**Kick-off: four-wheeled pipe inspection crawler**

Municipal drainage depots need a tethered crawler that carries a camera through large sewers and culverts, so nobody has to enter them. Their crews service it with ordinary hand tools. We plan 60 a year at a works cost below 9,000 euros, without camera, tether and reel.

**Use**
- Round pipes of 800 to 2,000 mm bore, and flat-floored culverts. It steers on the spot and clears 15 mm steps at pipe joints.
- 200 m of tether. Continuous pull 180 N at no less than 18 m/min. For heavy hauls the crew may trade speed for pull: 240 N at 15 m/min.
- If the supply fails, it stops and holds.
- Recovery by the tether with 2 kN.
- Sewage, grit and full submersion: IP68, 1 bar. A leak must be noticed before it does damage.
- It passes an 800 mm square access opening, level and ready to run.
- Two people carry it: 33 kg, including anything exchangeable.

**Must mate with**
- The camera head: 5 kg, M42 x 1.5 coupling sleeve, 8-pole push-on plug, 48 V and 0.5 A. The crew sets its height over at least 75 mm, in steps of 20 mm or less.
- The tether: keyed 8-pole plug with an M42 x 1.5 shell, 110 V DC isolated supply, 3.5 A, two signal pairs and earth.

A later kit for narrower pipes should reuse the costly assemblies.

**Our means**
We are a small machine builder with machining, sheet work and an assembly bench. Local suppliers cast, forge, mould, weld, print, heat-treat, coat and populate circuit boards. Catalogue parts are welcome.

## Design

**1. What the pipe and the tether demand**

I allow 33 kg for the crawler and 5 kg for the camera: 38 x 9.81 = 373 N on four wheels. These cases size the machine:
- Pull: with wheels of 98 mm radius, 180 N needs 180 x 0.098 / 2 = 8.8 N m a side.
- Steering on the spot, which scrubs all four tyres sideways.
- A 2 kN recovery pull at the tether.
- 1 bar on every sealed room.

**2. Two side units, held apart by a bridge**

One central hull is the obvious layout, but it brings the wheels close together. With a wheelbase of 328.5 mm and friction of 0.7, turning takes 0.7 x 373 x 0.164 / track at each side. A 250 mm track needs 171 N, or 16.8 N m. At 532 mm between tyre crowns it is 81 N, or 7.9 N m, which a modest motor gives continuously.

So each side gets a sealed housing with its own drive, and a bolted bridge joins them. A narrow kit can reuse both housings. The crawler is 619 mm wide over the wheel screws and about 710 mm long with its tether connector, so it passes the opening.

The cross plate is 128 x 9.53 mm aluminium. If all the weight stood at its middle, it would carry 187 N x 0.266 m = 50 N m, or 26 MPa.

**3. One motor a side, laid lengthwise**

Four wheel motors would avoid a chain, but need two more gear motors, brakes and drivers. The cost aim decides for one motor a side.

Gearbox, motor, brake and encoder are 150 mm long and the housing is 83 mm wide, so the motor lies between the axles. A 2:1 bevel pair turns the drive to the rear axle, and an 06B-1 chain takes it forward.
- The gear motor gives 5.4 N m at 80 rpm; after the bevel pair that is 10.8 N m, rated 10 after losses, at 40 rpm. The current limit allows 18 N m briefly.
- At 18 N m the chain pulls 18 / 0.0199 = 905 N. It breaks at 8.9 kN.
- The brake holds 0.14 x 150 = 21 N m a side. Both sides hold 42 / 0.098 = 429 N, more than the weight.

The pinion shaft runs in two needle bearings and against a thrust washer, on a doweled bracket, so the gearbox shaft carries no gear thrust. Shims set the bevel backlash.

**4. Wheels that meet a leaning wall**

In an 800 mm pipe the wall under the tyre leans about 47 degrees; in a 2,000 mm pipe it leans about 16. A flat tread would run on its edge. The tyre's dome covers slopes from 14 to 65 degrees, and a narrow crown runs on flat floors.

For heavy hauls I compared a two-speed gearbox with a second set of wheels. Wheels of 75 mm radius give 20 / 0.075 = 267 N at 18.8 m/min and need no new mechanism. One M6 screw holds each wheel.

**5. Keeping water out where things turn**

Each 17 mm axle runs in two 6903 bearings. The inner one sits in a blind seat, so the axle pierces only the outer wall. There, two lip seals with grease between them run on a hard-chromed land. A side knock of half the weight at the tyre gives 187 x 0.098 = 18.3 N m, or 55 MPa at the wheel flange, where the axle is 15 mm thick.

A flat cover with a 2 mm cord closes each housing from below. The keel under it has its own screws outside the cord, so it comes off for the small wheels while the housing stays shut. The housings and the camera can are filled with 0.3 bar of dry air, and sensors report its loss.

**6. A tow frame that turns toward the pull**

A rigid boom from the bridge to behind the tyres would be about 200 mm long. An upward pull of 2 kN would load it with 400 N m. I use two hinged bars from the housings' rear ends instead. They swing from 12 degrees down to 90 up. A 15 mm cross pin joins them into one beam and carries the connector block.

**7. Camera height and power**

Two cheeks with six hole heights at 17.5 mm pitch carry the camera can: 87.5 mm of travel. The can also holds a bought 110 to 48 V converter, so one converter feeds both drives and the camera. At the rated load that is 2 x 1.65 + 0.5 = 3.8 A at 48 V, or 182 W.

Three jumpers leave the connector block: one to each housing and one to the can. The middle one hangs in a bight long enough for the top holes. Earth runs through cable cores to bare-metal points, because anodised joints don't conduct reliably.

**8. Materials and making at 60 a year**
- Housings, bridge, wheel guards, hubs with their discs, and can: 6061, anodised. Steel would weigh 2.9 times as much. The housings are milled, because castings would need a pattern for each hand and still all the boring.
- Bridge plates, belly covers and hub discs: laser-cut plate, then drilled. This asks for flat shapes.
- Axles, seal carriers, wheel flanges, lugs and barrel: 316, turned or milled, as they are wet and loaded.
- Pinion shaft: 16MnCr5, case-hardened and ground, as needles run directly on it.
- Cross pin: 420, hardened and tempered, then ground.
- Tyres: nitrile, moulded onto the hubs. Chain shoe: acetal. Keels: polyethylene, milled.
- Union nut: nickel-plated phosphor bronze, which doesn't gall on stainless steel.
- Bought: gear motors, bevel gears, sprockets, chains, bearings, seals, connectors, converter, carrying strops and hooks.

**9. Assembly and service**
1. Build pinion shaft, bracket and motor as a unit, and screw it into the upturned housing.
2. Slide in the complete axles from the side, then the seal carriers.
3. Lay in the open chain, close its link from the bay between the wheels, and fit the shoe.
4. Fit the electrics and the lead channel, close the cover, test for leaks, and add keel and guards.
5. Bolt the housings under the bridge and fit the camera can.
6. Splice and close the connector, and hang the tow frame.
7. Plug in the jumpers, then fit wheels and strops.

Wheels and keel come off, and the jumpers unplug from housings and can, without opening a sealed room.

**10. Check against the brief**
- Pipes 800 to 2,000 mm: the tyre's dome suits them all, but running in the smallest isn't shown. There, the keel clears the wall by about 34 mm, but the edge of the wheel's cover disc by only about 2.5 mm. Tyre squash, the pipe's tolerance and wear of the 4 mm deep tread can use that up, so the disc must become smaller.
- 15 mm steps: clearance met, with 21.6 mm under the keel and 38.6 mm on small wheels without it; climbing them is to be tested.
- Steering on the spot: to be tested; 7.9 N m worked out, 10 available.
- 180 N at 18 m/min: the drives give 204 N and 24.6 m/min on the flat. In an 800 mm pipe the tyre rolls on a radius of 82 mm, which gives 20.6 m/min. Grip to be tested: without the spare wheels the crawler weighs about 29.6 kg, so with the camera a flat floor needs friction of 180 / (34.6 x 9.81) = 0.53.
- 240 N at 15 m/min: the drives give 267 N and 18.8 m/min on the flat, and still 16 m/min in an 800 mm pipe. Grip to be tested, and doubtful: without large wheels and keels the crawler weighs about 25.7 kg, so with the camera a flat floor needs friction of 240 / (30.7 x 9.81) = 0.80. At the 0.7 that I assume for turning, it would slip at about 211 N. So the small tyres need a compound that grips at 0.80 on wet floors, or the crawler a rack that carries the large wheels as ballast: 4.3 kg more would do, but the rack itself counts toward the 33 kg.
- Holding without power: met by the brakes, as far as the tyres grip.
- Access opening: met, 710 x 619 mm; with the tether's plug on, the connector folds up, and a camera may reach 200 mm ahead of its socket without adding length.
- Ordinary hand tools: met for wheels, keel and socket cap, with hex keys; pin holes in the cap would ask for a pin spanner. Open for the rest: new seals take a puller for the wheel flange's taper, and a tight union nut takes a hook spanner; the depots must be asked whether they have both.
- Mass 33 kg: not shown until it is weighed, as the estimate leaves only about 0.3 kg; if it comes out heavier, the gussets must be pocketed too. With both wheel sets the parts come to about 32.4 kg; leads, grease and the boards' components add about 0.3 kg. With aluminium keels, steel hub discs, solid wheel guards and heavier hubs the parts would come to 37.2 kg. Polyethylene keels save 1.8 kg, aluminium discs 1.0 kg, and, at some cost in milling, pockets in the guards 1.1 kg and deeper hollows in the hubs 0.9 kg.
- Camera: both interfaces met; carrying 5 kg over steps to be tested; height met, 87.5 mm in 17.5 mm steps.
- Tether: plug met; the rated 182 W takes 182 / 110 = 1.7 A of the supply's 3.5 A before losses, but the voltage drop over 200 m, also at peak load, is still to be worked out from the cores' resistance; 200 m run to be tested.
- 2 kN recovery: to be tested; the cross pin sees about 470 MPa. Soft 420 steel yields at about 345 MPa, so the pin is hardened and tempered to a yield strength of at least 1.5 x 470 = 705 MPa.
- IP68 and 1 bar: to be tested. Leak warning: provided by pressure sensors in the housings and the can, but missed in the connector block, which has none and is filled with gel. There the insulation monitor of the 110 V supply must give the warning, and the control board must give it for the 48 V splices, which the converter isolates from that monitor. This works only if neither the camera nor the signals' common earths the 48 V circuit, which is still to be checked. The control board's measuring circuit is still to be worked out, and both limits are still to be found by wetting a trial block.
- Narrow kit: the housings have its fixing holes; the kit is still to be designed.
- Cost: not costed; prices of all parts and the assembly hours must be added up against the 9,000 euros before release. One motor a side, one converter, catalogue gears and flat plates serve it.

Trade-offs I accept:
- A dead crawler is hauled on locked wheels.
- Even in the top holes the camera stands 40 mm below the axis of an 800 mm pipe, and further below it in larger ones.
- The small wheels need the keel taken off, and in pipes over about 1,400 mm they run on the edge of their crown.
- The 420 steel cross pin resists sewage less well than 316, so it needs inspection. Pits would weaken it under the recovery pull, so an interval must be set or the steel changed to 17-4PH.
- Polyethylene keels and aluminium hub discs wear faster than keels of aluminium and discs of steel, so they need inspection too.

The model that follows doesn't have the connector block's leak warning or the smaller cover discs yet. It can't be released before that warning works, the other open points above are settled and the crawler with both wheel sets weighs in at 33 kg or less.

design.py (build123d, millimetres) builds the pieces and their assembly, and ends with product, the parts list, where each made piece names the folder of its shop programs. Its other words: bodies: what moves as one, the first standing still; joins: how the copies of a body hold; joints: a tree, each at 0 in the pose drawn; holds_by: the pair that keeps a setting, or hand, or load; stops: copies that meet at the end of a range; couples: gears, screws, belts and cables; rolls: how it runs on the floor; cables: drawn only; order: each copy with the way it comes from, and how far; show: about six seconds of the product at work; along: threaded on before the wire is fixed; beside: lies by the product; carries: the load of its use; yearly: how many are made in a year; spec: the ratings, loads, sizes and flows of such a product; drives: what moves each axis; tools: tool points with their payload. Part 1 of 4:

FILE: design.py
import math
from functools import cache

from build123d import *


# Four-wheel pipe inspection crawler in its wide layout. x runs to the rear, y to the right; side -1 is the left.
SIDES = (-1, 1)
CORNERS = [(end, side) for side in SIDES for end in (-1, 1)]  # left front, left rear, right front, right rear
WHEELBASE = 328.5  # what 82 links of the chain span
AXLE_X = WHEELBASE / 2
WHEEL_R = 98
INNER_Y = 169  # middle plane to a housing's inner face

# Holes and fits
PITCH = {3: 0.5, 4: 0.7, 5: 0.8, 6: 1, 8: 1.25}
CLEAR = {3: 3.4, 4: 4.5, 5: 5.5, 6: 6.6}
FINE = 1.5  # pitch of the gland, socket and ring threads
SINK = 2.24  # countersink, in screw diameters (ISO 10642)
LEAD = 0.5  # lead-in chamfer
EDGE = 0.8  # chamfer on outside edges
PLAY, COATED_PLAY = 0.06, 0.1  # off a spigot's diameter; more where spigot and bore are both anodised
THREAD_ROOM = 0.15  # on the diameters of the can's thread, which is 6H once it is anodised
SLIP = 0.02  # play of a pin that isn't pressed
SLOT_PLAY = 1.5  # the second dowel of a pair stands in a slot, so much longer than wide
GRIP = 0.02  # off the hole of a dowel that is pressed
TIGHT = 0.03  # of a drawn cup in its aluminium seat, R6: at 70 C, 0.017 are left
GROUND_PLAY = 0.005  # off a journal that is ground to h6
CORD, GROOVE_W, GROOVE_DEEP = 2, 2.7, 1.5  # O-rings

# Side housing: y from its inner face outward, z from the axles
HOUSING_L, HOUSING_W, HOUSING_H = 500, 83, 60
TOP, RIM = HOUSING_H / 2, -HOUSING_H / 2
BAY_L, BAY_W = 120, 111  # the wider part between the wheels
CORNER_R, POCKET_R, NECK_R = 2, 8, 12
# The narrow layout is a kit of its own: its tie is screwed into both notches, its cradle and tow clevis to the holes of the feet and lugs.
NOTCH_L, NOTCH_W, NOTCH_DEEP, NOTCH_TAP = 26, 11, 4, 8
NOTCH_HOLES = [(x - HOUSING_L / 2, NOTCH_W / 2, TOP - NOTCH_DEEP) for x in (7, 18)]
WALL = 13.5
CORD_INSET = 10.5
CEILING, BRACKET_PAD, VAULT = 16, 19, 26  # the room's height at its pads, over the motor's bracket and in its bays
MOTOR_Y, CHAIN_Y = 32.5, 62  # 4.25 are free on the chain's inner side, where its connecting link may take 3.3
BAYS = [(-192, -140), (-34, 34), (47, 93), (139, 192)]
TROUGHS = [(-AXLE_X, AXLE_X, 51, HOUSING_W - WALL), (20, 64, 24, 41)]  # for the chain and over the motor
TROUGH_R = 5.8
MOUNT_X, MOUNT_SPAN, MOUNT_DEEP = 42, 27, 10.5
MOUNT_HOLES = [(s * MOUNT_X, MOTOR_Y + t * MOUNT_SPAN / 2, TOP) for s in SIDES for t in SIDES]
MOUNT_DOWELS = [(s * MOUNT_X, WALL / 2, TOP) for s in SIDES]
DOWEL_DEEP = 6
SOCKET_AT = (226, 41, TOP)
VALVE_AT, VALVE_M, VALVE_PITCH, VALVE_THREAD = (203, 45, TOP), 8, 1, 6  # sheltered between guard, plug and lug

# Belly cover, and the keel under it
COVER_T, COVER_INSET, COVER_TAP = 6.35, 5.5, 10
KEEL_L, KEEL_H, KEEL_NOSE, KEEL_SLOPE = 484, 40, 2, 60
KEEL_RAIL, KEEL_ROOF = 12, 4  # a channel, open below and at both ends
KEEL_BORE, KEEL_SEAT = 8, 6
KEEL_SCREWS = [(s * 88, y) for s in SIDES for y in (COVER_INSET, HOUSING_W - COVER_INSET)]
COVER_SCREWS = [(s * x, y) for s in SIDES for x, y in (
    (48, COVER_INSET), (135, COVER_INSET), (238, COVER_INSET), (238, HOUSING_W - COVER_INSET), (112, HOUSING_W - COVER_INSET), (40, BAY_W - COVER_INSET))]

# Wheel guard, with its lifting eye
GUARD_L, GUARD_T, GUARD_H = 170, 25, 57
GUARD_Y = HOUSING_W - GUARD_T / 2
GUARD_SCREW_X, GUARD_SCREW_Y, GUARD_BORE, GUARD_SEAT, GUARD_TAP = 60, 5.5, 10.5, 6.5, 12
DRAIN_W, DRAIN_H = 5, 3
GUARD_POCKET_L, GUARD_FLOOR, GUARD_ROOF, GUARD_WEB, GUARD_POCKET_R = 104, 6, 5, 4, 6  # lightened from the side away from the tyre
EYE_Z, EYE_TAP = 46, 15
GUARD_HOLES = [(end * AXLE_X + s * GUARD_SCREW_X, GUARD_Y + GUARD_SCREW_Y, TOP) for end in SIDES for s in SIDES]

# Axle and what it carries, by distance from the housing's inner face
AXLE_D, COLLAR_D, LAND_D = 17, 20.5, 16  # the outer bearing passes over the seals' land without touching it
BEARING = (AXLE_D, 30, 7)  # 6903
AXLE_START, INNER_BEARING_Y, GEAR_Y, SPROCKET_Y, OUTER_BEARING_Y, FLANGE_Y, AXLE_END = 3.5, 6, 30, 47.5, 70, 96.5, 115
LAND_Y, LAND_LEAD = OUTER_BEARING_Y + BEARING[2] + 0.5, 1.5
TAPER_D, TAPER = 15, 1 / 10  # at the flange's back
SHOULDER_D, RELIEF_Y = 26, 2.5
AXLE_CLIP = (16.2, 3.8, 2.3)  # DIN 471 17 x 1: groove, lug and back
CLIP_T, CLIP_SLOT = 1, 1.1
KEY_B, KEY_L, KEY_SHAFT, KEY_HUB, KEY_Y = 5, 28, 3, 2.3, 48  # DIN 6885 A 5 x 5 x 28
TAPER_KEY_B, TAPER_KEY_L, TAPER_KEY_FLOOR, TAPER_KEY_TOP, TAPER_KEY_Y = 4, 12, 4.7, 8.9, 106  # DIN 6885 A 4 x 4 x 12; its grooves' floors, from the axis
AXLE_TAP = 18  # deep enough for the same screw through the narrower spare wheel
SPACER_BORE, KEYED_SPACER_D = 17.1, 25
SHIM_D, SHIM_T, AXLE_PLAY = 24, 0.5, 0.05  # DIN 988, picked by measuring: the inner shim sets the bevel pair's backlash, the outer one the axle's end play
COLLAR_Y = GEAR_Y - SHIM_T

# Seal carrier, z from the housing's outer face
CARRIER_D, CARRIER_FLANGE_D, CARRIER_FLANGE_T, CARRIER_NOSE_D, CARRIER_NOSE = 48, 62, 4, 36, 12.5
CARRIER_BACK = OUTER_BEARING_Y - HOUSING_W
CARRIER_GROOVE_Z, CARRIER_PCD, CARRIER_TAP = -9, 55, 7.5
SEAL_D, OUTER_SEAL_D, SEAL_W, GREASE = 28, 30, 7, 3  # each seal is pressed against a step of its own
SEAL_FLOOR, OUTER_SEAL_FLOOR = CARRIER_NOSE - 2 * SEAL_W - GREASE, CARRIER_NOSE - SEAL_W

# Wheel flange
FLANGE_D, FLANGE_T, PILOT_D, PILOT_L, DRIVE_PCD, DRIVE_PIN, DRIVE_PIN_L = 52, 6, 25, 14, 40, 6, 12

# Wheels: z from the inner face outward
WHEEL_Y = 87
SEAT_Z = FLANGE_Y + FLANGE_T - WHEEL_Y
DISC_T = 3.18
GROOVES, TREAD_W, TREAD_DEEP = 16, 4, 4
LARGE = dict(r=WHEEL_R, width=47, shoulder=9, dome=(89, 30), lip=68, hub=(75, 62), recess=68, disc=64, screw=4, screw_r=56, tap=8.5, rooms=((28, 50, 25), (49, 60, 18)))
SPARE = dict(r=75, width=39, shoulder=6, dome=(65, 24), lip=41, hub=(56, 37), recess=46, disc=37, screw=3, screw_r=31, tap=6.5, rooms=((28, 38, 12),))
HUB_LAND, DISC_SCREWS, DISC_BORE, PRESS = 12, 8, 12, 0.05
SPARE_AT, SPARE_LEANS = (-103, -438), (25, 23, 19, 0)

# Gear motor, bevel pair and chain
MOTOR_D, GEARBOX_L, MOTOR_L, ENCODER_D, BRAKE_L, ENCODER_L = 36, 48, 72, 30, 16, 14
MOTOR_BOSS, MOTOR_BOSS_H, MOTOR_PCD, MOTOR_TAP = 24, 2.5, 30, 10
SHAFT_D, SHAFT_L = 10, 22  # h6, in a socket H7
SHAFT_KEY_B, SHAFT_KEY_L, SHAFT_KEY_X, SHAFT_KEY_FLOOR, SHAFT_KEY_TOP = 3, 18, 12, 3.2, 6.4  # DIN 6885 A 3 x 3 x 18: 60 MPa at the rated torque, 100 at the peak
MODULE, PINION_TEETH, WHEEL_TEETH, TOOTH_FACE, TOOTH_SHIFT, BACKLASH = 1.5, 15, 30, 8, 0.3, 0.14
PINION_BORE, PINION_HUB_D, PINION_TOE, PINION_SHOULDER = 10, 19, 16, 32  # lengths from the apex; the axle's inner bearing passes the toe by 1
PINION_PIN_D, PINION_PIN_L, PINION_PIN_Z = 3, 16, 28  # ISO 8752; the peak torque shears it with 1.8 kN of the 6.3 that it bears
JOURNAL_D, NEEDLE_D, NEEDLE_L, NEEDLE, NEEDLES, CUP_WALL = 16, 22, 12, 2, 22, 1  # HK 1612; at the peak torque the front one takes 2.1 kN of the 9.5 that it bears
THRUST_D, THRUST_T = 24, 1.5
BRACKET_T, BRACKET_W, BRACKET_LOW, BRACKET_SPAN, BRACKET_TAP = 34.5, 37, 15, 30.4, 7
BRACKET_REGISTER, NEEDLE_SET = 3, 0.3  # each cup is pressed in from its own end of the seat, so far below it
NEEDLE_X = (BRACKET_REGISTER + NEEDLE_SET + NEEDLE_L / 2, BRACKET_T - NEEDLE_SET - NEEDLE_L / 2)
SHAFT_SCREW_X, SHAFT_SCREW_WAY = 18, 5  # the set screw turns between the cups, and is reached through a hole
BRACKET_X = AXLE_X - PINION_SHOULDER - THRUST_T - BRACKET_T  # the gearbox's face
RUN_OUT_D, RUN_OUT_W = 13, 3  # of the slotting tool, at the socket's floor
PINION_BACK, SHAFT_SCREW_Z, SOCKET_FLOOR = (AXLE_X - BRACKET_X - x for x in (BRACKET_REGISTER, SHAFT_SCREW_X, SHAFT_L + RUN_OUT_W))  # of the pinion's shaft, from the apex
BRACKET_HOLES = [(BRACKET_X + x, MOTOR_Y + s * BRACKET_SPAN / 2, BRACKET_PAD) for x in (6, BRACKET_T - 6) for s in SIDES]
BRACKET_DOWELS = [(BRACKET_X + x, MOTOR_Y, BRACKET_PAD) for x in (BRACKET_T - 6, 10)]
BRACKET_DOWEL, SMALL_DOWEL, SMALL_DOWEL_L = 5, 4, 10
CHAIN_PITCH, CHAIN_ROLLER, CHAIN_INSIDE, CHAIN_W, CHAIN_H, CHAIN_LINKS = 9.525, 6.35, 5.72, 13.5, 8.26, 82  # ISO 606 06B-1: it breaks at 8.9 kN, and the peak torque pulls 0.9
CHAIN_PIN, CHAIN_INNER_W, CHAIN_PLATE = 3.28, 8.53, 1.05
LINK_PLAY, LINK_PIN_END, LINK_GROOVE_D, LINK_CLIP_W, LINK_CLIP_T = 0.05, 7.5, 2.4, 7, 0.6  # the connecting link
SPROCKET_TEETH, SPROCKET_T, SPROCKET_OD, GEAR_HUB_D = 13, 5.3, 43.5, 28
SPROCKET_R = CHAIN_PITCH / 2 / math.sin(math.pi / SPROCKET_TEETH)
SPACER_Y = CHAIN_Y + SPROCKET_T / 2
SHOE_SPACERS, SHOE_SPACER_D, SHOE_SPACER_L = 4, 8, 5
SHOE_DROP = SHOE_SPACERS * SHOE_SPACER_L
SHOE_L, SHOE_H, SHOE_Y, SHOE_RAMP, SHOE_SPAN, SHOE_BORE, SHOE_SEAT, SHOE_TAP = 36, 25, (55, 71, 85), 2, 20, 8.5, 7, 8.5
SHOE_FACE = CEILING - SHOE_DROP + SPROCKET_R + CHAIN_H / 2 + 0.02  # from its foot to the face that the lower run slides on
SHOE_HOLES = [(s * SHOE_SPAN / 2, (SHOE_Y[1] + SHOE_Y[2]) / 2, CEILING) for s in SIDES]

# Boards
BOARD_T, BOARD_HOLE, BOARD_R, STUD_L, STUD_TAP = 1.6, 3.2, 2, 6, 7.5
DRIVER_L, DRIVER_W, DRIVER_X, DRIVER_POST = 94, 36, -103, 6
DRIVER_HOLES = [(x, t * (DRIVER_W / 2 - 4)) for x in (-33, DRIVER_L / 2 - 4) for t in SIDES]
DRIVER_POSTS = [(DRIVER_X + x, MOTOR_Y + y, CEILING) for x, y in DRIVER_HOLES]
PAD_L, PAD_W, PAD_X = 18, 16, 8
SUPPLY_PLUG, MOTOR_PLUG, ENCODER_PLUG, DUMP_PLUG, HEADER_H = (40.5, 0), (29.5, 6.5), (29.5, -10), (-43, -5), 9  # the plugs stand upright
DUMP_AT, DUMP_L, DUMP_W, DUMP_H, DUMP_HOLE, DUMP_LEADS = (-222, 58, CEILING), 21, 16, 5, 5.3, 6  # the braking resistor, TO-247
CONTROL_L, CONTROL_W, CONTROL_X, CONTROL_POST = 48, 50, 4, 10
CONTROL_HOLES = [(s * 17, t * 15) for s in SIDES for t in SIDES]
LINE_PLUG, JUMPER_PLUG, CAMERA_PLUG = (10.7, 0), (-1.5, 0), (-5, -12)
CONVERTER_L, CONVERTER_W, CONVERTER_H, POST_HOLE = 47.9, 22.8, 7.2, 2.2
CONVERTER_GAP, PAD_SQUEEZE = 1.3, 0.2  # the gap pads are drawn unsqueezed
CONVERTER_PINS = [(s * 21, t * 7) for s in SIDES for t in SIDES]

# The channel that takes the long leads past gears, axles and chain
CHANNEL_L, CHANNEL_W, CHANNEL_H, CHANNEL_WALL, CHANNEL_POST = 420, 12.7, 9.525, 1.6, 35
CHANNEL_Z = CEILING - CHANNEL_POST  # its back; the cover closes its open side to 1.5
CHANNEL_POSTS = [(s * 204, MOTOR_Y, CEILING) for s in SIDES]
WINDOW_L, WINDOW_W, WINDOW_X = 22, 9, (DRIVER_X + DUMP_PLUG[0], DRIVER_X + SUPPLY_PLUG[0] + 3)  # each passes a plug

# Bridge
DECK_Z = WHEEL_R + TOP
PLATE_T, CHEEK_T = 9.53, 7.94
FOOT_Z = DECK_Z + PLATE_T
CROSS_L, CROSS_GAP, PLATE_R = 128, 0.3, 3
FOOT_L, FOOT_END, FOOT_BORE, FOOT_SEAT = 116, 246, 14, 6
CHEEK_Y, CHEEK_H = 51, 122
FOOT_TIES = [(s * 30, 105) for s in SIDES]
CHEEK_DOWELS = [(s * 44, CHEEK_Y + CHEEK_T / 2) for s in SIDES]
GUSSET_T, GUSSET_H, GUSSET_TOP, GUSSET_TOE, GUSSET_TAP = 14, 100, 10, 12, 14
GUSSET_BOLTS, GUSSET_END_SCREW, GUSSET_SCREWS = (85, 150), 205, (24, 78)
HEIGHT_X, HEIGHT_FIRST, HEIGHT_STEP, HEIGHTS = (-31, 51), 23, 17.5, 6
CAN_Z = FOOT_Z + HEIGHT_FIRST + HEIGHT_STEP
CAN_Y = CHEEK_Y - 0.15  # yoke and spacers slide between the cheeks, which their screws then draw in

# Camera socket can: x as in the product, y and z from its axis
CAN_D, CAN_FRONT, CAN_FLAT = 62, -53, 30
CAN_BORE, CAN_FLOOR, CAN_MOUTH, CAN_TAP = 54, -24, -36.5, 13
CAN_KEY_R, CAN_KEY_D, CAN_KEY_DEEP, CAMERA_THREAD = 17, 5, 8, 14  # the camera's pin holds it upright while its coupling sleeve is screwed in
CAP_M, CAP_THREAD, CAP_D, CAP_T, CAP_HOLLOW = 42, 9, 46, 5, 30
CAP_SEAL_D, CAP_SEAL_L = 43, 3  # the smooth mouth in which the O-ring of the cap or the camera seals
CAP_KEY, CAP_KEY_DEEP = 10, 5
YOKE_T, YOKE_H, YOKE_TAP = 16, 63, 14
YOKE_X = HEIGHT_X[1] - YOKE_T / 2
SPIGOT_L, SPIGOT_GROOVE, CAN_SCREW_X, CAN_SCREW_TAP = 13, 1.8, 39.3, 8
CAN_REGISTER, CAN_REGISTER_L = 56, 6.5  # wider than the O-ring, which so passes the screw holes uncut
CAN_SPACER_D = 12
YOKE_SOCKET_Z, YOKE_SOCKET_M, YOKE_SOCKET_TAIL, YOKE_PLUG_TURN = 6, 20, 10, 50  # M23, 12 poles
CAN_VALVE_Z, AIR_WAY = -21, 3
SHELF_W, SHELF_T, SHELF_TOP, SHELF_L = 36, 5, -13, 50

# Tow frame and tether connector
PIVOT_X, PIVOT_Z, DROOP, TOW_REACH, TOW_LIFT, CONNECTOR_LIFT = 272, 27, 12, 75, 90, 90
LUG_BUSH, BLOCK_BUSH, BUSH_T, END_PLAY = (10, 12, 18, 7), (15, 17, 23, 12), 1, 0.2  # bore, seat, flange and length
PIVOT_D, PIVOT_L, PIVOT_SEAT, PIVOT_TAP = LUG_BUSH[0], 25, 7, 15  # the heads stand off the lugs, so that the frame can flex without drawing the housings together
PIN_D, PIN_L, PIN_CHAMFER = BLOCK_BUSH[0], 110, 1
LUG_STOP_R, BLOCK_STOP_R, STOP_D, STOP_SLOT, STOP_DEEP, STOP_HOLE = 13, 15, 6, 6.2, 5, 12
LUG_T, LUG_R, LUG_START, LUG_SCREW_X, LUG_TAP = 14.8, 19, 212, (221, 240), 12
LUG_H = PIVOT_Z + LUG_R - TOP
TOE_X, TOE_L, JAW_T = (27, 38), 13, 9  # each bar's toe lands flat on a jaw of its lug; the pins stop the frame only when it is raised
LUG_HOLES = [(x, LUG_T / 2, TOP) for x in LUG_SCREW_X]
BLOCK_W, BLOCK_FRONT, BLOCK_BACK, BLOCK_CHAMFER = 44, -21, 47, 4
BAR_W, BAR_H, BAR_SLANT, BAR_R, BAR_BLEND = 19, 22, 31, 5, 14
BAR_BOSSES = {-1: (10, 22, 19), 1: (12, 35, 21)}  # at the lug and at the block: heel, length and toe
BAR_Y = INNER_Y - BUSH_T - END_PLAY / 2  # the bars' outer pads
BAR_SPAN = BAR_Y - BLOCK_W / 2 - BUSH_T - END_PLAY
PIN_DEEP = PIN_L / 2 - (BAR_Y - BAR_SPAN) + 0.5
GLAND, LARGE_GLAND, GLAND_THREAD = (12, 14, 19, 6.5), (16, 18, 23, 9), 6  # thread, across flats, height and bore
SIDE_GLAND_X, FRONT_GLAND_Z, GLAND_TAP = 23.5, -11.5, 7
ROOM_D, BLOCK_ROOM = 28.5, 31
WIRE_WAY, WIRE_WAY_Z, WIRE_RISE, WIRE_MOUTH_Z, WIRE_OVERRUN = 8, -14, 20, -9, 1  # it passes under the pivot, and then rises into the room at its full bore
WIRE_SINK = 9.4  # both its mouths are countersunk
HEEL_CHAMFER = 4.5  # a bar's heel stays within 13.6 of the pivot; a side gland's corners pass it at 15.4, however they stand
TEST_PLUG_X, TEST_PLUG_L = 24.5, 7
# The barrel is pushed straight in, so that the spliced cores aren't twisted. z from the block's back
BARREL_D, BARREL_REGISTER, BARREL_SEAL_D, BARREL_SPIGOT, BARREL_GROOVE = 35, 10, 33, 17, 1.8
BARREL_SCREW_Z, BARREL_TAP = -5.5, 7
BARREL_COLLAR_D, BARREL_COLLAR, BARREL_L = 40, 12, 38
BARREL_FLOOR, MOUTH_SEAL_D, MOUTH_STEP, MOUTH_D, MOUTH_KEY = 14, 30, 25, 32, 6  # the tether's plug goes in with its key, and its O-ring seals in the narrower bore
RING_M, RING_THREAD, RING_SLEEVE_D, RING_D, RING_GRIP, RING_L, RING_PLAY = 42, 12, 45, 48, 21, 53, 0.3
RING_PIN_D, RING_PIN_Z = 4, 35  # for a hook spanner, DIN 1810 B 45-50
RELIEF_W = 3  # at the end of a fine thread
SOCKET_M, SOCKET_TAIL, SOCKET_FACE, SOCKET_CUPS, PLUG_H = 16, 15, 4, 4, 50  # M12 x 1, A-coded, IEC 61076-2-101
RECEPTACLE_D, RECEPTACLE_TAIL, RECEPTACLE_NOSE, RECEPTACLE_FLANGE, RECEPTACLE_T, RECEPTACLE_TAP = 14, 6, 10, 28, 3, 6.5  # push-on, for camera and tether
RECEPTACLE_HOLES = [(0, s * 10.5) for s in SIDES]

# Earth points: an M3 screw of its own, a solder tag and a toothed washer. Its thread and a spot of 8 round it stay bare of anodising
EARTH_TAP, EARTH_WASHER = 6.5, (3.2, 6, 0.4)  # DIN 6798 A
TAG_D, TAG_T, TAG_W, TAG_BEND, TAG_EYE, TAG_EYE_D, TAG_RISE = 5.5, 0.3, 3, 4.5, 6, 1.4, 45
HOUSING_EARTH, BLOCK_EARTH, BARREL_EARTH = (205, 59, CEILING), (BLOCK_BACK - BLOCK_ROOM, 0, 9.5), (7.5, 7.5, -BARREL_SPIGOT)
YOKE_EARTH, CAN_EARTH = (-16.5, 9, -SPIGOT_L), (-18, 9, CAN_FLOOR)

# Carrying strops. For each corner: the eye's turn, where the hook lies in it, where the hook points, and where the strop leaves the hook
EYE_OUTER, EYE_INNER, EYE_L = 36, 20, 13
HOOK_L, HOOK_WIRE, HOOK_WIDE, HOOK_EYE, HOOK_LOW, HOOK_TIP = 80, 8, 40, 12, 13.2, 44  # DIN 5299 C
HOOK_POSES = [(-80, 90, 100, -70), (180, 0, -70, 95), (0, 60, 157, -100), (-60, 45, 60, 30)]
STROP_D, STROP_RING, STROP_ROPE = 13, 8, 5
STROP_WAYS = {-1: [(-38, -166, 232), (10, -186, 222)], 1: [(-92, 194, 190), (-55, 172, 194), (-16, 156, 204)]}

DOWN, UP = (Align.CENTER, Align.CENTER, Align.MAX), (Align.CENTER, Align.CENTER, Align.MIN)
X, Y, Z = Vector(1, 0, 0), Vector(0, 1, 0), Vector(0, 0, 1)


# ---------------------------------------------------------------- features that the pieces share

def facing(point, way):
    """A place whose z points out of the face at that point."""
    return Plane(point, z_dir=way).location


def holes(points, way):
    return Locations(*[facing(p, way) for p in points])


def circle_of(radius, count, start=0):
    return [(radius * math.cos(a), radius * math.sin(a)) for a in (math.radians(start + 360 * k / count) for k in range(count))]


def blind(d, depth):
    Cylinder(d / 2, depth, align=DOWN, mode=Mode.SUBTRACT)


def tapped(m, depth):
    blind(m, depth)
    blind(m - PITCH[m], depth + 2 * PITCH[m])


def bored(d, depth, lead=LEAD):
    blind(d, depth)
    Cone(d / 2, d / 2 + lead, lead, align=DOWN, mode=Mode.SUBTRACT)


def countersunk(m, depth):
    bored(CLEAR[m], depth, (SINK * m - CLEAR[m]) / 2)


def rounded(corners, plane=Plane.XY):
    """An outline through corners (u, v, radius)."""
    with BuildSketch(plane) as outline:
        with BuildLine():
            Polyline(*[c[:2] for c in corners], close=True)
        make_face()
        for u, v, radius in corners:
            if radius:
                fillet(outline.vertices().sort_by_distance((u, v, 0))[0], radius)
    return outline.sketch


def oblong(u0, u1, v0, v1, radius, plane=Plane.XY):
    return rounded([(u0, v0, radius), (u1, v0, radius), (u1, v1, radius), (u0, v1, radius)], plane)


def section_of(profile):
    """Half the section of a round piece, from points (radius, z)."""
    return rounded([(r, z, 0) for r, z in profile], Plane.XZ)


def sleeve_profile(bore, d, length, lead=0.3):
    a, b = bore / 2, d / 2
    return [(a, lead), (a + lead, 0), (b - lead, 0), (b, lead), (b, length - lead), (b - lead, length), (a + lead, length), (a, length - lead)]


def slot_at(point, length, width, way=Z, along=X):
    """A round-ended slot about that point, in the face that looks that way."""
    with BuildSketch(Plane(point, x_dir=along, z_dir=way)) as slot:
        SlotOverall(length, width)
    return slot.sketch


def dowel_slot(point, d):
    return slot_at(point, d + SLOT_PLAY, d + SLIP)


def stop_slot(radius, start, swing, plane):
    """The arc in which a stop pin swings; the pin meets its ends."""
    spare = math.degrees((STOP_SLOT - STOP_D) / 2 / radius)
    with BuildSketch(plane) as slot:
        SlotArc(Edge.make_circle(radius, start_angle=start + spare, end_angle=start + swing - spare), STOP_SLOT)
    return slot.sketch


def mirrored(piece, plane=Plane.XZ):
    with BuildPart() as other:
        add(piece.mirror(plane))
    return other.part


# ---------------------------------------------------------------- side housings

def housing_plan(inset, end_r, neck_r, bay_r, z=0):
    a, b = HOUSING_L / 2 - inset, BAY_L / 2 - inset
    half = [(a, inset, end_r), (a, HOUSING_W - inset, end_r), (b, HOUSING_W - inset, neck_r), (b, BAY_W - inset, bay_r)]
    return rounded(half + [(-x, y, r) for x, y, r in reversed(half)], Plane.XY.offset(z))


def housing_outline(z=0):
    return housing_plan(0, CORNER_R, POCKET_R, POCKET_R, z)


def housing_room(z=0, more=0):
    return housing_plan(WALL - more, POCKET_R + more, NECK_R - more, POCKET_R + more, z)


def housing_bays(z=0):
    return [oblong(a, b, WALL, HOUSING_W - WALL, POCKET_R, Plane.XY.offset(z)) for a, b in BAYS]


def housing_pad(z=0):
    return oblong(BAYS[2][1] - 2 * POCKET_R, BAYS[3][0] + 2 * POCKET_R, WALL, HOUSING_W - WALL, POCKET_R, Plane.XY.offset(z))


def housing_troughs(z=0):
    return [oblong(*sizes, TROUGH_R, Plane.XY.offset(z)) for sizes in TROUGHS]


def housing_notch():
    return oblong(-HOUSING_L / 2 - 10, -HOUSING_L / 2 + NOTCH_L, -10, NOTCH_W, 4.5, Plane.XY.offset(TOP))


CARRIER_HOLES = [(end * AXLE_X + x, HOUSING_W, z) for end in SIDES for x, z in circle_of(CARRIER_PCD / 2, 4, 45)]


@cache
def make_right_housing():
    with BuildPart() as housing:
        extrude(housing_outline(RIM), HOUSING_H, dir=Z)
        chamfer(housing.faces().sort_by(Axis.Z)[-1].edges(), EDGE)
        extrude(housing_notch(), NOTCH_DEEP, dir=-Z, mode=Mode.SUBTRACT)
        # groove of the cover's cord, then the room for the drive
        land = WALL - CORD_INSET
        extrude(housing_room(RIM, land + GROOVE_W / 2) - housing_room(RIM, land - GROOVE_W / 2), GROOVE_DEEP, dir=Z, mode=Mode.SUBTRACT)
        extrude(housing_room(RIM), CEILING - RIM, dir=Z, mode=Mode.SUBTRACT)
        extrude(housing_pad(CEILING), BRACKET_PAD - CEILING, dir=Z, mode=Mode.SUBTRACT)
        for bay in housing_bays(CEILING) + housing_troughs(CEILING):
            extrude(bay, VAULT - CEILING, dir=Z, mode=Mode.SUBTRACT)
        with holes([(end * AXLE_X, HOUSING_W, 0) for end in SIDES], Y):
            bored(CARRIER_D, WALL, 2 * LEAD)
        with holes([(end * AXLE_X, WALL, 0) for end in SIDES], Y):
            bored(BEARING[1], WALL - INNER_BEARING_Y)  # bearing 6903, H7
            blind(SHOULDER_D, WALL - RELIEF_Y)
        with holes(CARRIER_HOLES, Y):
            tapped(3, CARRIER_TAP)
        with holes([(x, y, RIM) for x, y in COVER_SCREWS + KEEL_SCREWS], -Z):
            tapped(4, COVER_TAP)
        with holes(BRACKET_HOLES, -Z):
            tapped(3, BRACKET_TAP)
        with holes(BRACKET_DOWELS, -Z):
            bored(BRACKET_DOWEL - GRIP, SMALL_DOWEL_L / 2, 0.3)
        with holes(SHOE_HOLES, -Z):
            tapped(4, SHOE_TAP)
        with holes([*DRIVER_POSTS, *CHANNEL_POSTS, DUMP_AT], -Z):
            tapped(3, STUD_TAP)
        with holes([HOUSING_EARTH], -Z):
            tapped(3, EARTH_TAP)
        with holes(MOUNT_HOLES, Z):
            tapped(6, MOUNT_DEEP)
        with holes(MOUNT_DOWELS, Z):
            bored(6 - GRIP, DOWEL_DEEP, 0.3)
        with holes(GUARD_HOLES, Z):
            tapped(6, GUARD_TAP)
        with holes(LUG_HOLES, Z):
            tapped(6, LUG_TAP)
        with holes(NOTCH_HOLES, Z):
            tapped(4, NOTCH_TAP)
        with holes([SOCKET_AT], Z):
            blind(SOCKET_M, TOP - CEILING)
        with holes([VALVE_AT], Z):
            blind(VALVE_M, TOP - CEILING)
    return housing.part


def make_left_housing():
    return mirrored(make_right_housing())


def make_belly_cover():
    with BuildPart() as cover:
        extrude(housing_outline(), COVER_T, dir=Z)
        with holes([(x, y, 0) for x, y in COVER_SCREWS], -Z):
            countersunk(4, COVER_T)
        with holes([(x, y, 0) for x, y in KEEL_SCREWS], -Z):
            blind(CLEAR[4], COVER_T)
    return cover.part


def keel_channel():
    return oblong(-KEEL_L / 2 - 12, KEEL_L / 2 + 12, KEEL_RAIL, HOUSING_W - KEEL_RAIL, 10, Plane.XY.offset(-KEEL_H))


def keel_outline():
    return oblong(-KEEL_L / 2, KEEL_L / 2, 0, HOUSING_W, CORNER_R)


def make_keel():
    """A skid for the large wheels. It comes off for the smaller ones, and the housing stays shut."""
    with BuildPart() as keel:
        extrude(keel_outline(), KEEL_H, dir=-Z)
        with BuildSketch(Plane.XZ):  # the sloped ends ride over silt
            Polygon((KEEL_L / 2 - KEEL_SLOPE, -KEEL_H), (KEEL_L / 2, -KEEL_H), (KEEL_L / 2, -KEEL_NOSE), align=None)
            mirror(about=Plane.YZ)
        extrude(amount=HOUSING_W, dir=Y, mode=Mode.SUBTRACT)
        extrude(keel_channel(), KEEL_H - KEEL_ROOF, dir=Z, mode=Mode.SUBTRACT)
        with holes([(x, y, 0) for x, y in KEEL_SCREWS], Z):
            blind(CLEAR[4], KEEL_SEAT)
        with holes([(x, y, -KEEL_H) for x, y in KEEL_SCREWS], -Z):
            blind(KEEL_BORE, KEEL_H - KEEL_SEAT)
    return keel.part


def guard_outline():
    return oblong(-GUARD_L / 2, GUARD_L / 2, -GUARD_T / 2, GUARD_T / 2, CORNER_R)


def guard_pocket():
    return oblong(-GUARD_POCKET_L / 2, GUARD_POCKET_L / 2, GUARD_FLOOR, GUARD_H - GUARD_ROOF, GUARD_POCKET_R, Plane.XZ.offset(GUARD_T / 2))


@cache
def make_wheel_guard():
    """Keeps leads and hooks off the tyre. The eye's hole is at +x, the screws lie toward +y."""
    with BuildPart() as guard:
        extrude(guard_outline(), GUARD_H, dir=Z)
        chamfer(guard.faces().sort_by(Axis.Z)[-1].edges(), EDGE)
        Box(GUARD_L, DRAIN_W, DRAIN_H, align=UP, mode=Mode.SUBTRACT)
        extrude(guard_pocket(), GUARD_T - GUARD_WEB, dir=Y, mode=Mode.SUBTRACT)
        with holes([(s * GUARD_SCREW_X, GUARD_SCREW_Y, GUARD_H) for s in SIDES], Z):
            blind(CLEAR[6], GUARD_H)
            blind(GUARD_BORE, GUARD_SEAT)
        with holes([(GUARD_L / 2, 0, EYE_Z)], X):
            tapped(6, EYE_TAP)
    return guard.part


def make_mirrored_wheel_guard():
    return mirrored(make_wheel_guard())


# ---------------------------------------------------------------- drive

def bracket_outline(x=0):
    return oblong(-BRACKET_W / 2, BRACKET_W / 2, -BRACKET_LOW, BRACKET_PAD, 1, Plane.YZ.offset(x))


MOTOR_HOLES = circle_of(MOTOR_PCD / 2, 4, 45)
BRACKET_BOLTS, BRACKET_PINS = ([(x - BRACKET_X, y - MOTOR_Y, z) for x, y, z in points] for points in (BRACKET_HOLES, BRACKET_DOWELS))
BRACKET_PIN_DEEP = SMALL_DOWEL_L / 2 + 0.5


def make_motor_bracket():
    """x from the gearbox's face toward the axle, y and z from the motor's axis."""
    with BuildPart() as bracket:
        extrude(bracket_outline(), BRACKET_T, dir=X)
        with holes([(0, 0, 0)], -X):
            bored(MOTOR_BOSS + SLIP, BRACKET_REGISTER, 0.3)
        for x, way in ((BRACKET_REGISTER, -X), (BRACKET_T, X)):
            with holes([(x, 0, 0)], way):
                bored(NEEDLE_D - TIGHT, BRACKET_T - BRACKET_REGISTER, 0.3)  # two needle bearings HK 1612, R6
        with holes([(SHAFT_SCREW_X, 0, BRACKET_PAD)], Z):
            blind(SHAFT_SCREW_WAY, BRACKET_PAD + BRACKET_LOW)
        with holes([(BRACKET_T, y, z) for y, z in MOTOR_HOLES], X):
            blind(CLEAR[3], BRACKET_T)
        with holes(BRACKET_BOLTS, Z):
            blind(CLEAR[3], BRACKET_PAD + BRACKET_LOW)
        with holes(BRACKET_PINS[:1], Z):
            bored(BRACKET_DOWEL + SLIP, BRACKET_PIN_DEEP, 0.3)
        extrude(dowel_slot(BRACKET_PINS[1], BRACKET_DOWEL), BRACKET_PIN_DEEP, dir=-Z, mode=Mode.SUBTRACT)
    return bracket.part


def pinion_shaft_profile(stock=0):
    """stock: what is left on nose, journal and socket for grinding."""
    nose, journal, socket = (PINION_BORE + GRIP) / 2 + stock, (JOURNAL_D - GROUND_PLAY) / 2 + stock, SHAFT_D / 2 - stock
    tip, shoulder, lead = PINION_TOE + LEAD, PINION_SHOULDER - stock, LEAD + stock
    return [(0, tip), (nose - lead, tip), (nose, tip + lead), (nose, shoulder - 0.4), (nose + 0.4, shoulder), (journal - 0.3, shoulder), (journal, shoulder + 0.3),
            (journal, PINION_BACK - lead), (journal - lead, PINION_BACK), (socket + lead, PINION_BACK), (socket, PINION_BACK - lead), (socket, SOCKET_FLOOR + RUN_OUT_W),
            (RUN_OUT_D / 2, SOCKET_FLOOR + RUN_OUT_W), (RUN_OUT_D / 2, SOCKET_FLOOR), (0, SOCKET_FLOOR)]


def make_pinion_shaft():
    """z from the cones' apex. The pinion is pressed onto its nose, s6, and pinned; the needles run on its journal, 16 h6 at 60 HRC; the gearbox's shaft is keyed and set in its socket."""
    with BuildPart() as shaft:
        revolve(section_of(pinion_shaft_profile()), Axis.Z)
        with Locations((0, 0, PINION_BACK)):
            Box(SHAFT_KEY_TOP, SHAFT_KEY_B, PINION_BACK - SOCKET_FLOOR, align=(Align.MIN, Align.CENTER, Align.MAX), mode=Mode.SUBTRACT)
        with holes([(0, JOURNAL_D / 2, SHAFT_SCREW_Z)], Y):
            blind(4, JOURNAL_D / 2)
        pinion_pin_hole()
    return shaft.part


def pinion_pin_hole():
    with holes([(0, PINION_HUB_D / 2, PINION_PIN_Z)], Y):
        blind(PINION_PIN_D, PINION_HUB_D)


def channel_windows():
    return [slot_at((x, 0, 0), WINDOW_L, WINDOW_W) for x in WINDOW_X]


CHANNEL_HOLES = [(x, 0, 0) for x, _, _ in CHANNEL_POSTS]


def make_lead_channel():
    """It is open toward the belly cover. The leads are laid in from above while the housing is upside down, and their plugs reach the board through its windows."""
    with BuildPart() as channel:
        Box(CHANNEL_L, CHANNEL_W, CHANNEL_H, align=UP)
        with Locations((0, 0, CHANNEL_WALL)):
            Box(CHANNEL_L, CHANNEL_W - 2 * CHANNEL_WALL, CHANNEL_H, align=UP, mode=Mode.SUBTRACT)
        for window in channel_windows():
            extrude(window, CHANNEL_WALL, dir=Z, mode=Mode.SUBTRACT)
        with holes(CHANNEL_HOLES, -Z):
            blind(CLEAR[3], CHANNEL_WALL)
    return channel.part


def shoe_outline():
    return oblong(-SHOE_L / 2, SHOE_L / 2, -SHOE_H, 0, 1, Plane.XZ)


def shoe_runner():
    return oblong(-SHOE_L / 2, SHOE_L / 2, -SHOE_H, -SHOE_FACE, SHOE_RAMP, Plane.XZ)


def make_chain_shoe():
    """Carries the lower run. Each spacer that is moved from above it to under the screw's head lifts it; all four take up 2.7 of chain."""
    with BuildPart() as shoe:
        extrude(shoe_outline(), SHOE_Y[2] - SHOE_Y[1], dir=Y)
        extrude(shoe_runner(), SHOE_Y[1] - SHOE_Y[0], dir=-Y)
        with holes([(x, y - SHOE_Y[1], 0) for x, y, _ in SHOE_HOLES], Z):
            blind(CLEAR[4], SHOE_H)
        with holes([(x, y - SHOE_Y[1], -SHOE_H) for x, y, _ in SHOE_HOLES], -Z):
            blind(SHOE_BORE, SHOE_SEAT)
    return shoe.part


def taper_r(y):
    return (TAPER_D - TAPER * (y - FLANGE_Y)) / 2


def axle_profile(stock=0):
    """stock: what is left on journals and land for grinding."""
    r, land, collar, groove, seat = AXLE_D / 2 + stock, LAND_D / 2 + stock, COLLAR_D / 2, AXLE_CLIP[0] / 2, INNER_BEARING_Y + BEARING[2]
    return [(0, AXLE_START), (AXLE_D / 2 - 0.3, AXLE_START), (r, AXLE_START + 0.3 + stock), (r, INNER_BEARING_Y - CLIP_SLOT), (groove, INNER_BEARING_Y - CLIP_SLOT),
            (groove, INNER_BEARING_Y), (r, INNER_BEARING_Y), (r, seat), (collar, seat), (collar, COLLAR_Y), (r, COLLAR_Y),
            (r, LAND_Y - LEAD - stock), (land, LAND_Y - stock), (land, FLANGE_Y - LAND_LEAD * (1 + 2 * stock)), (TAPER_D / 2, FLANGE_Y),
            (taper_r(AXLE_END - LEAD), AXLE_END - LEAD), (taper_r(AXLE_END) - LEAD, AXLE_END), (0, AXLE_END)]


def axle_keyways():
    return slot_at((AXLE_D / 2, 0, KEY_Y), KEY_L, KEY_B, X, Z), slot_at((AXLE_D / 2, 0, TAPER_KEY_Y), TAPER_KEY_L, TAPER_KEY_B, X, Z)


def make_axle():
    """Journals 17 k5 for bearings 6903. The seals slide up the taper and a lead-in of 18 degrees onto their land, which is hard-chromed."""
    with BuildPart() as axle:
        revolve(section_of(axle_profile()), Axis.Z)
        for keyway, depth in zip(axle_keyways(), (KEY_SHAFT, AXLE_D / 2 - TAPER_KEY_FLOOR)):
            extrude(keyway, depth, dir=-X, mode=Mode.SUBTRACT)
        with holes([(0, 0, AXLE_END)], Z):
            tapped(6, AXLE_TAP)
    return axle.part


def hub_keyway(floor=AXLE_D / 2 + KEY_HUB, width=KEY_B):
    Box(floor, width, 100, align=(Align.MIN, Align.CENTER, Align.CENTER), mode=Mode.SUBTRACT)


BEARING_SPACER = (SPACER_BORE, COLLAR_D, OUTER_BEARING_Y - SPACER_Y - SHIM_T - AXLE_PLAY)
KEYED_SPACER = (SPACER_BORE, KEYED_SPACER_D, SPROCKET_Y - GEAR_Y)
CAN_SPACER = (CLEAR[6], CAN_SPACER_D, CAN_Y - CAN_FLAT)


def make_bearing_spacer():
    with BuildPart() as spacer:
        revolve(section_of(sleeve_profile(*BEARING_SPACER)), Axis.Z)
    return spacer.part


def make_keyed_spacer():
    """Stands on a front axle where a rear axle has its bevel wheel."""
    with BuildPart() as spacer:
        revolve(section_of(sleeve_profile(*KEYED_SPACER)), Axis.Z)
        hub_keyway()
    return spacer.part


def carrier_profile():
    spigot, root, flange, nose = (CARRIER_D - PLAY) / 2, CARRIER_D / 2 - GROOVE_DEEP, CARRIER_FLANGE_D / 2, CARRIER_NOSE_D / 2
    seat, seal, outer, shoulder = (BEARING[1] + SLIP) / 2, SEAL_D / 2, OUTER_SEAL_D / 2, CARRIER_BACK + BEARING[2]
    return [(seat + LEAD, CARRIER_BACK), (spigot - LEAD, CARRIER_BACK), (spigot, CARRIER_BACK + LEAD), (spigot, CARRIER_GROOVE_Z), (root, CARRIER_GROOVE_Z),
            (root, CARRIER_GROOVE_Z + GROOVE_W), (spigot, CARRIER_GROOVE_Z + GROOVE_W), (spigot, 0), (flange, 0), (flange, CARRIER_FLANGE_T - LEAD),
            (flange - LEAD, CARRIER_FLANGE_T), (nose, CARRIER_FLANGE_T), (nose, CARRIER_NOSE - LEAD), (nose - LEAD, CARRIER_NOSE), (outer + 0.3, CARRIER_NOSE),
            (outer, CARRIER_NOSE - 0.8), (outer, OUTER_SEAL_FLOOR), (seal + 0.3, OUTER_SEAL_FLOOR), (seal, OUTER_SEAL_FLOOR - 0.8), (seal, SEAL_FLOOR),
            (SHOULDER_D / 2, SEAL_FLOOR), (SHOULDER_D / 2, shoulder), (seat, shoulder), (seat, CARRIER_BACK + LEAD)]


def make_seal_carrier():
    """Its seat, 30 H7, slips over the outer bearing, which is pressed onto the axle before."""
    with BuildPart() as carrier:
        revolve(section_of(carrier_profile()), Axis.Z)
        with holes([(x, y, CARRIER_FLANGE_T) for x, y in circle_of(CARRIER_PCD / 2, 4, 45)], Z):
            blind(CLEAR[3], CARRIER_FLANGE_T)
    return carrier.part


def flange_profile():
    r, pilot, top = FLANGE_D / 2, (PILOT_D - PLAY) / 2, FLANGE_T + PILOT_L
    return [(TAPER_D / 2 + 0.3, 0), (r - LEAD, 0), (r, LEAD), (r, FLANGE_T - LEAD), (r - LEAD, FLANGE_T), (pilot, FLANGE_T), (pilot, top - 1), (pilot - 1, top),
            (taper_r(FLANGE_Y + top), top), (taper_r(FLANGE_Y + 0.3), 0.3)]


DRIVE_PINS = circle_of(DRIVE_PCD / 2, 2)


def make_wheel_flange():
    with BuildPart() as flange:
        revolve(section_of(flange_profile()), Axis.Z)
        hub_keyway(TAPER_KEY_TOP, TAPER_KEY_B)
        with holes([(x, y, FLANGE_T) for x, y in DRIVE_PINS], Z):
            bored(DRIVE_PIN - GRIP, FLANGE_T, 0.3)
    return flange.part


# ---------------------------------------------------------------- wheels

PILOT_FLOOR = SEAT_Z + PILOT_L + 0.5
DRIVE_HOLE = (DRIVE_PIN + 0.1, DRIVE_PIN_L - FLANGE_T + 1)


def hub_rim(wheel):
    inner, outer = wheel["hub"]
    return [(inner, 0), (inner, HUB_LAND), (outer, wheel["width"] - 2), (outer, wheel["width"])]


def hub_profile(wheel):
    pilot, hole, boss, top = PILOT_D / 2, CLEAR[6] / 2, (DISC_BORE + PRESS) / 2, wheel["width"] + DISC_T
    return [(wheel["recess"], 0), *hub_rim(wheel), (boss, wheel["width"]), (boss, top - LEAD), (boss - LEAD, top), (hole, top), (hole, PILOT_FLOOR), (pilot, PILOT_FLOOR), (pilot, SEAT_Z + LEAD), (pilot + LEAD, SEAT_Z),
            (wheel["recess"] - 6, SEAT_Z), (wheel["recess"], SEAT_Z - 6)]


def disc_holes(wheel):
    return circle_of(wheel["screw_r"], DISC_SCREWS, 180 / DISC_SCREWS)


def make_hub(wheel=LARGE):
    with BuildPart() as hub:
        revolve(section_of(hub_profile(wheel)), Axis.Z)
        for inner, outer, depth in wheel["rooms"]:  # lightened from the inner side, where a hose reaches
            with BuildSketch(Plane.XY.offset(SEAT_Z)):
                Circle(outer)
                Circle(inner, mode=Mode.SUBTRACT)
            extrude(amount=depth, mode=Mode.SUBTRACT)
        with holes([(x, y, wheel["width"]) for x, y in disc_holes(wheel)], Z):
            tapped(wheel["screw"], wheel["tap"])
        with holes([(x, y, SEAT_Z) for x, y in DRIVE_PINS], -Z):
            bored(*DRIVE_HOLE, 0.3)
    return hub.part


def make_spare_hub():
    return make_hub(SPARE)


def make_tyre(wheel=LARGE):
    """Domed, so that it bears on the wall of a round pipe."""
    r, width, shoulder, (dome_r, dome_z) = wheel["r"], wheel["width"], wheel["shoulder"], wheel["dome"]
    with BuildPart() as tyre:
        with BuildSketch(Plane.XZ):
            with BuildLine():
                Polyline((r - shoulder, 0), *hub_rim(wheel), (wheel["lip"], width))
                ThreePointArc((wheel["lip"], width), wheel["dome"], (r, shoulder + 2))
                Line((r, shoulder + 2), (r, shoulder))
                RadiusArc((r, shoulder), (r - shoulder, 0), shoulder)
            make_face()
        revolve(axis=Axis.Z)
        with BuildSketch(Plane.XZ):  # one groove; it runs out short of the disc
            with BuildLine():
                floor, tip = r - TREAD_DEEP, (wheel["lip"] + 3, width + 1)
                Polyline(tip, (r + 1, width + 1), (r + 1, -1), (floor, -1), (floor, shoulder))
                ThreePointArc((floor, shoulder), (dome_r - TREAD_DEEP, dome_z - 2), tip)
            make_face()
        groove = extrude(amount=TREAD_W / 2, both=True, mode=Mode.PRIVATE)
        with PolarLocations(0, GROOVES, 180 / GROOVES):
            add(groove, mode=Mode.SUBTRACT)
    return tyre.part


def make_spare_tyre():
    return make_tyre(SPARE)


def make_hub_disc(wheel=LARGE):
    with BuildPart() as disc:
        Cylinder(wheel["disc"], DISC_T, align=UP)
        Hole(DISC_BORE / 2)
        with holes([(x, y, DISC_T) for x, y in disc_holes(wheel)], Z):
            if wheel is LARGE:
                blind(CLEAR[wheel["screw"]], DISC_T)
            else:
                countersunk(wheel["screw"], DISC_T)
    return disc.part


def make_spare_disc():
    return make_hub_disc(SPARE)


# ---------------------------------------------------------------- bridge: x and y as in the product, on its right side

def cross_plate_outline():
    return oblong(-CROSS_L / 2, CROSS_L / 2, CROSS_GAP - INNER_Y, INNER_Y - CROSS_GAP, PLATE_R)


CROSS_BOLTS = [(0, side * y) for side in SIDES for y in GUSSET_BOLTS]
CROSS_TIES = [(x, side * y) for side in SIDES for x, y in FOOT_TIES]


def make_cross_plate():
    with BuildPart() as plate:
        extrude(cross_plate_outline(), PLATE_T, dir=Z)
        with holes([(x, y, PLATE_T) for x, y in CROSS_BOLTS], Z):
            blind(CLEAR[6], PLATE_T)
        with holes([(x, y, PLATE_T) for x, y in CROSS_TIES], Z):
            blind(6, PLATE_T)
    return plate.part


def foot_outline():
    return oblong(-FOOT_L / 2, FOOT_L / 2, CHEEK_Y, FOOT_END, PLATE_R)


FOOT_BOLTS = [(x, INNER_Y + y) for x, y, _ in MOUNT_HOLES]
FOOT_DOWELS = [(x, INNER_Y + y) for x, y, _ in MOUNT_DOWELS]

def make_foot():
    with BuildPart() as foot:
        extrude(foot_outline(), PLATE_T, dir=Z)
        with holes([(x, y, PLATE_T) for x, y in FOOT_BOLTS], Z):
            blind(CLEAR[6], PLATE_T)
            blind(FOOT_BORE, FOOT_SEAT)
        with holes([(x, y, PLATE_T) for x, y in FOOT_TIES], Z):
            countersunk(6, PLATE_T)
        with holes([(*CHEEK_DOWELS[0], PLATE_T)], Z):
            bored(SMALL_DOWEL + SLIP, DOWEL_DEEP, 0.3)
        extrude(dowel_slot((*CHEEK_DOWELS[1], PLATE_T), SMALL_DOWEL), DOWEL_DEEP, dir=-Z, mode=Mode.SUBTRACT)
        with holes([(0, y, 0) for y in GUSSET_BOLTS], -Z):
            blind(CLEAR[6], PLATE_T)
        with holes([(0, GUSSET_END_SCREW, 0)], -Z):
            countersunk(6, PLATE_T)
        with holes([(*FOOT_DOWELS[0], 0)], -Z):
            bored(6 + SLIP, DOWEL_DEEP + 0.5, 0.3)
        extrude(dowel_slot((*FOOT_DOWELS[1], 0), 6), DOWEL_DEEP + 0.5, dir=Z, mode=Mode.SUBTRACT)
    return foot.part


def cheek_outline(low=0):
    return rounded([(-FOOT_L / 2, low, 0), (FOOT_L / 2, low, 0), (FOOT_L / 2, CHEEK_H, PLATE_R), (-FOOT_L / 2, CHEEK_H, PLATE_R)])


HEIGHT_HOLES = [(x, HEIGHT_FIRST + k * HEIGHT_STEP) for x in HEIGHT_X for k in range(HEIGHTS)]


@cache
def make_right_cheek():
    """Flat: y is up, and the face at z = CHEEK_T looks toward the can."""
    with BuildPart() as cheek:
        extrude(cheek_outline(), CHEEK_T, dir=Z)
        with holes([(x, y, CHEEK_T) for x, y in HEIGHT_HOLES], Z):
            bored(CLEAR[6], CHEEK_T)
        with holes([(0, y, CHEEK_T) for y in GUSSET_SCREWS], Z):
            countersunk(5, CHEEK_T)
        with holes([(x, 0, CHEEK_T / 2) for x, _ in CHEEK_DOWELS], -Y):
            bored(SMALL_DOWEL - GRIP, SMALL_DOWEL_L / 2, 0.3)
    return cheek.part


def make_left_cheek():
    return mirrored(make_right_cheek(), Plane.YZ)


GUSSET_Y = CHEEK_Y + CHEEK_T
GUSSET_L = FOOT_END - GUSSET_Y


def gusset_outline():
    return rounded([(0, 0, 0.5), (GUSSET_L, 0, 0.5), (GUSSET_L, GUSSET_TOE, 2), (GUSSET_TOP, GUSSET_H, 2), (0, GUSSET_H, 0.5)])


GUSSET_FOOT_HOLES = [(y - GUSSET_Y, 0, GUSSET_T / 2) for y in (*GUSSET_BOLTS, GUSSET_END_SCREW)]
GUSSET_BACK_HOLES = [(0, y, GUSSET_T / 2) for y in GUSSET_SCREWS]


def make_gusset():
    with BuildPart() as gusset:
        extrude(gusset_outline(), GUSSET_T, dir=Z)
        with holes(GUSSET_FOOT_HOLES, -Y):
            tapped(6, GUSSET_TAP)
        with holes(GUSSET_BACK_HOLES, -X):
            tapped(5, GUSSET_TAP)
    return gusset.part


# ---------------------------------------------------------------- camera socket: the round pieces have z along the product's x

def receptacle_seat(back, face):
    r = RECEPTACLE_D / 2
    return [(r, back), (r, face + math.copysign(LEAD, back - face)), (r + LEAD, face)]


def can_profile():
    r, bore, register, mouth, seal = CAN_D / 2, CAN_BORE / 2, CAN_REGISTER / 2, CAP_M / 2, CAP_SEAL_D / 2
    step = YOKE_X - CAN_REGISTER_L - 0.2
    return [(seal + LEAD, CAN_FRONT), (r - 2, CAN_FRONT), (r, CAN_FRONT + 2), (r, YOKE_X), (register + 0.3, YOKE_X), (register, YOKE_X - 0.3), (register, step), (bore, step - 1.5),
            (bore, CAN_FLOOR), *receptacle_seat(CAN_FLOOR, CAN_MOUTH), (mouth, CAN_MOUTH), (mouth, CAN_FRONT + CAP_SEAL_L + LEAD), (seal, CAN_FRONT + CAP_SEAL_L),
            (seal, CAN_FRONT + LEAD)]


CAN_SCREW_WAYS = circle_of(1, 4, 45)


def make_socket_can():
    with BuildPart() as can:
        revolve(section_of(can_profile()), Axis.Z)
        with holes([(x, y, CAN_MOUTH) for x, y in RECEPTACLE_HOLES], -Z):
            tapped(3, RECEPTACLE_TAP)
        with holes([(0, CAN_KEY_R, CAN_MOUTH)], -Z):
            bored(CAN_KEY_D, CAN_KEY_DEEP, 0.3)
        with holes([CAN_EARTH], Z):
            tapped(3, EARTH_TAP)
        for side in SIDES:
            with holes([(side * CAN_D / 2, 0, HEIGHT_X[0])], side * X):  # spot face for the spacer
                blind(CAN_SPACER_D + 1, CAN_D / 2 - CAN_FLAT)
            with holes([(side * CAN_FLAT, 0, HEIGHT_X[0])], side * X):
                tapped(6, CAN_TAP)
        for u, v in CAN_SCREW_WAYS:
            with holes([(u * CAN_D / 2, v * CAN_D / 2, CAN_SCREW_X)], (u, v, 0)):
                countersunk(3, (CAN_D - CAN_BORE) / 2 + 1)
    return can.part


def cap_profile():
    r, head, neck = CAP_M / 2, CAP_D / 2, CAP_SEAL_D / 2 - GROOVE_DEEP
    return [(0, -CAP_T), (head - LEAD, -CAP_T), (head, LEAD - CAP_T), (head, 0), (neck, 0), (neck, CAP_SEAL_L),
            (r, CAP_SEAL_L), (r, CAP_THREAD - 1), (r - 1, CAP_THREAD), (CAP_HOLLOW / 2, CAP_THREAD), (CAP_HOLLOW / 2, 3), (0, 3)]


def make_socket_cap():
    """Shuts the camera socket while no head is fitted; it takes a 10 mm hex key."""
    with BuildPart() as cap:
        revolve(section_of(cap_profile()), Axis.Z)
        with holes([(0, 0, -CAP_T)], -Z):
            blind(CAP_KEY + 0.2, CAP_KEY_DEEP + 1)  # milled flat, deeper than the hexagon for the broach's chips; a drill's point would pierce the floor
        extrude(hexagon(CAP_KEY, -CAP_T), CAP_KEY_DEEP, dir=Z, mode=Mode.SUBTRACT)
    return cap.part


def make_can_spacer():
    with BuildPart() as spacer:
        revolve(section_of(sleeve_profile(*CAN_SPACER)), Axis.Z)
    return spacer.part


def yoke_outline():
    return oblong(-CAN_Y, CAN_Y, -YOKE_H / 2, YOKE_H / 2, CORNER_R)


def spigot_profile():
    r, register, root, end = (CAN_BORE - COATED_PLAY) / 2, (CAN_REGISTER - COATED_PLAY) / 2, CAN_BORE / 2 - GROOVE_DEEP, -SPIGOT_L
    return [(0, 0), (register, 0), (register, -CAN_REGISTER_L), (r, -CAN_REGISTER_L - 1), (r, end + SPIGOT_GROOVE + GROOVE_W), (root, end + SPIGOT_GROOVE + GROOVE_W),
            (root, end + SPIGOT_GROOVE), (r, end + SPIGOT_GROOVE), (r, end + LEAD), (r - LEAD, end), (0, end)]


def shelf_outline(z=-SPIGOT_L):
    return oblong(-SHELF_W / 2, SHELF_W / 2, SHELF_TOP - SHELF_T, SHELF_TOP, 1, Plane.XY.offset(z))


SHELF_POSTS = [(y, SHELF_TOP, CONTROL_X + x - YOKE_X) for x, y in CONTROL_HOLES]


def make_yoke():
    """Closes the can and spans the cheeks. Its shelf carries the control board and draws off the converter's heat."""
    with BuildPart() as yoke:
        extrude(yoke_outline(), YOKE_T, dir=Z)
        revolve(section_of(spigot_profile()), Axis.Z)
        with holes([(0, YOKE_SOCKET_Z, YOKE_T)], Z):
            blind(YOKE_SOCKET_M, YOKE_SOCKET_TAIL + 2)
            blind(YOKE_SOCKET_M - FINE, YOKE_T + SPIGOT_L)
        with holes([(0, CAN_VALVE_Z, YOKE_T)], Z):
            blind(VALVE_M, VALVE_THREAD + 2)
            blind(VALVE_M - VALVE_PITCH, VALVE_THREAD + 2 + 2 * VALVE_PITCH)
            blind(AIR_WAY, YOKE_T + SPIGOT_L)
        extrude(shelf_outline(), SHELF_L, dir=-Z)
        with holes(SHELF_POSTS, Y):
            blind(3, SHELF_T)
        with holes([YOKE_EARTH], -Z):
            tapped(3, EARTH_TAP)
        for side in SIDES:
            with holes([(side * CAN_Y, 0, YOKE_T / 2)], side * X):
                tapped(6, YOKE_TAP)
        for u, v in CAN_SCREW_WAYS:
            with holes([(u * CAN_REGISTER / 2, v * CAN_REGISTER / 2, CAN_SCREW_X - YOKE_X)], (u, v, 0)):
                tapped(3, CAN_SCREW_TAP)
    return yoke.part
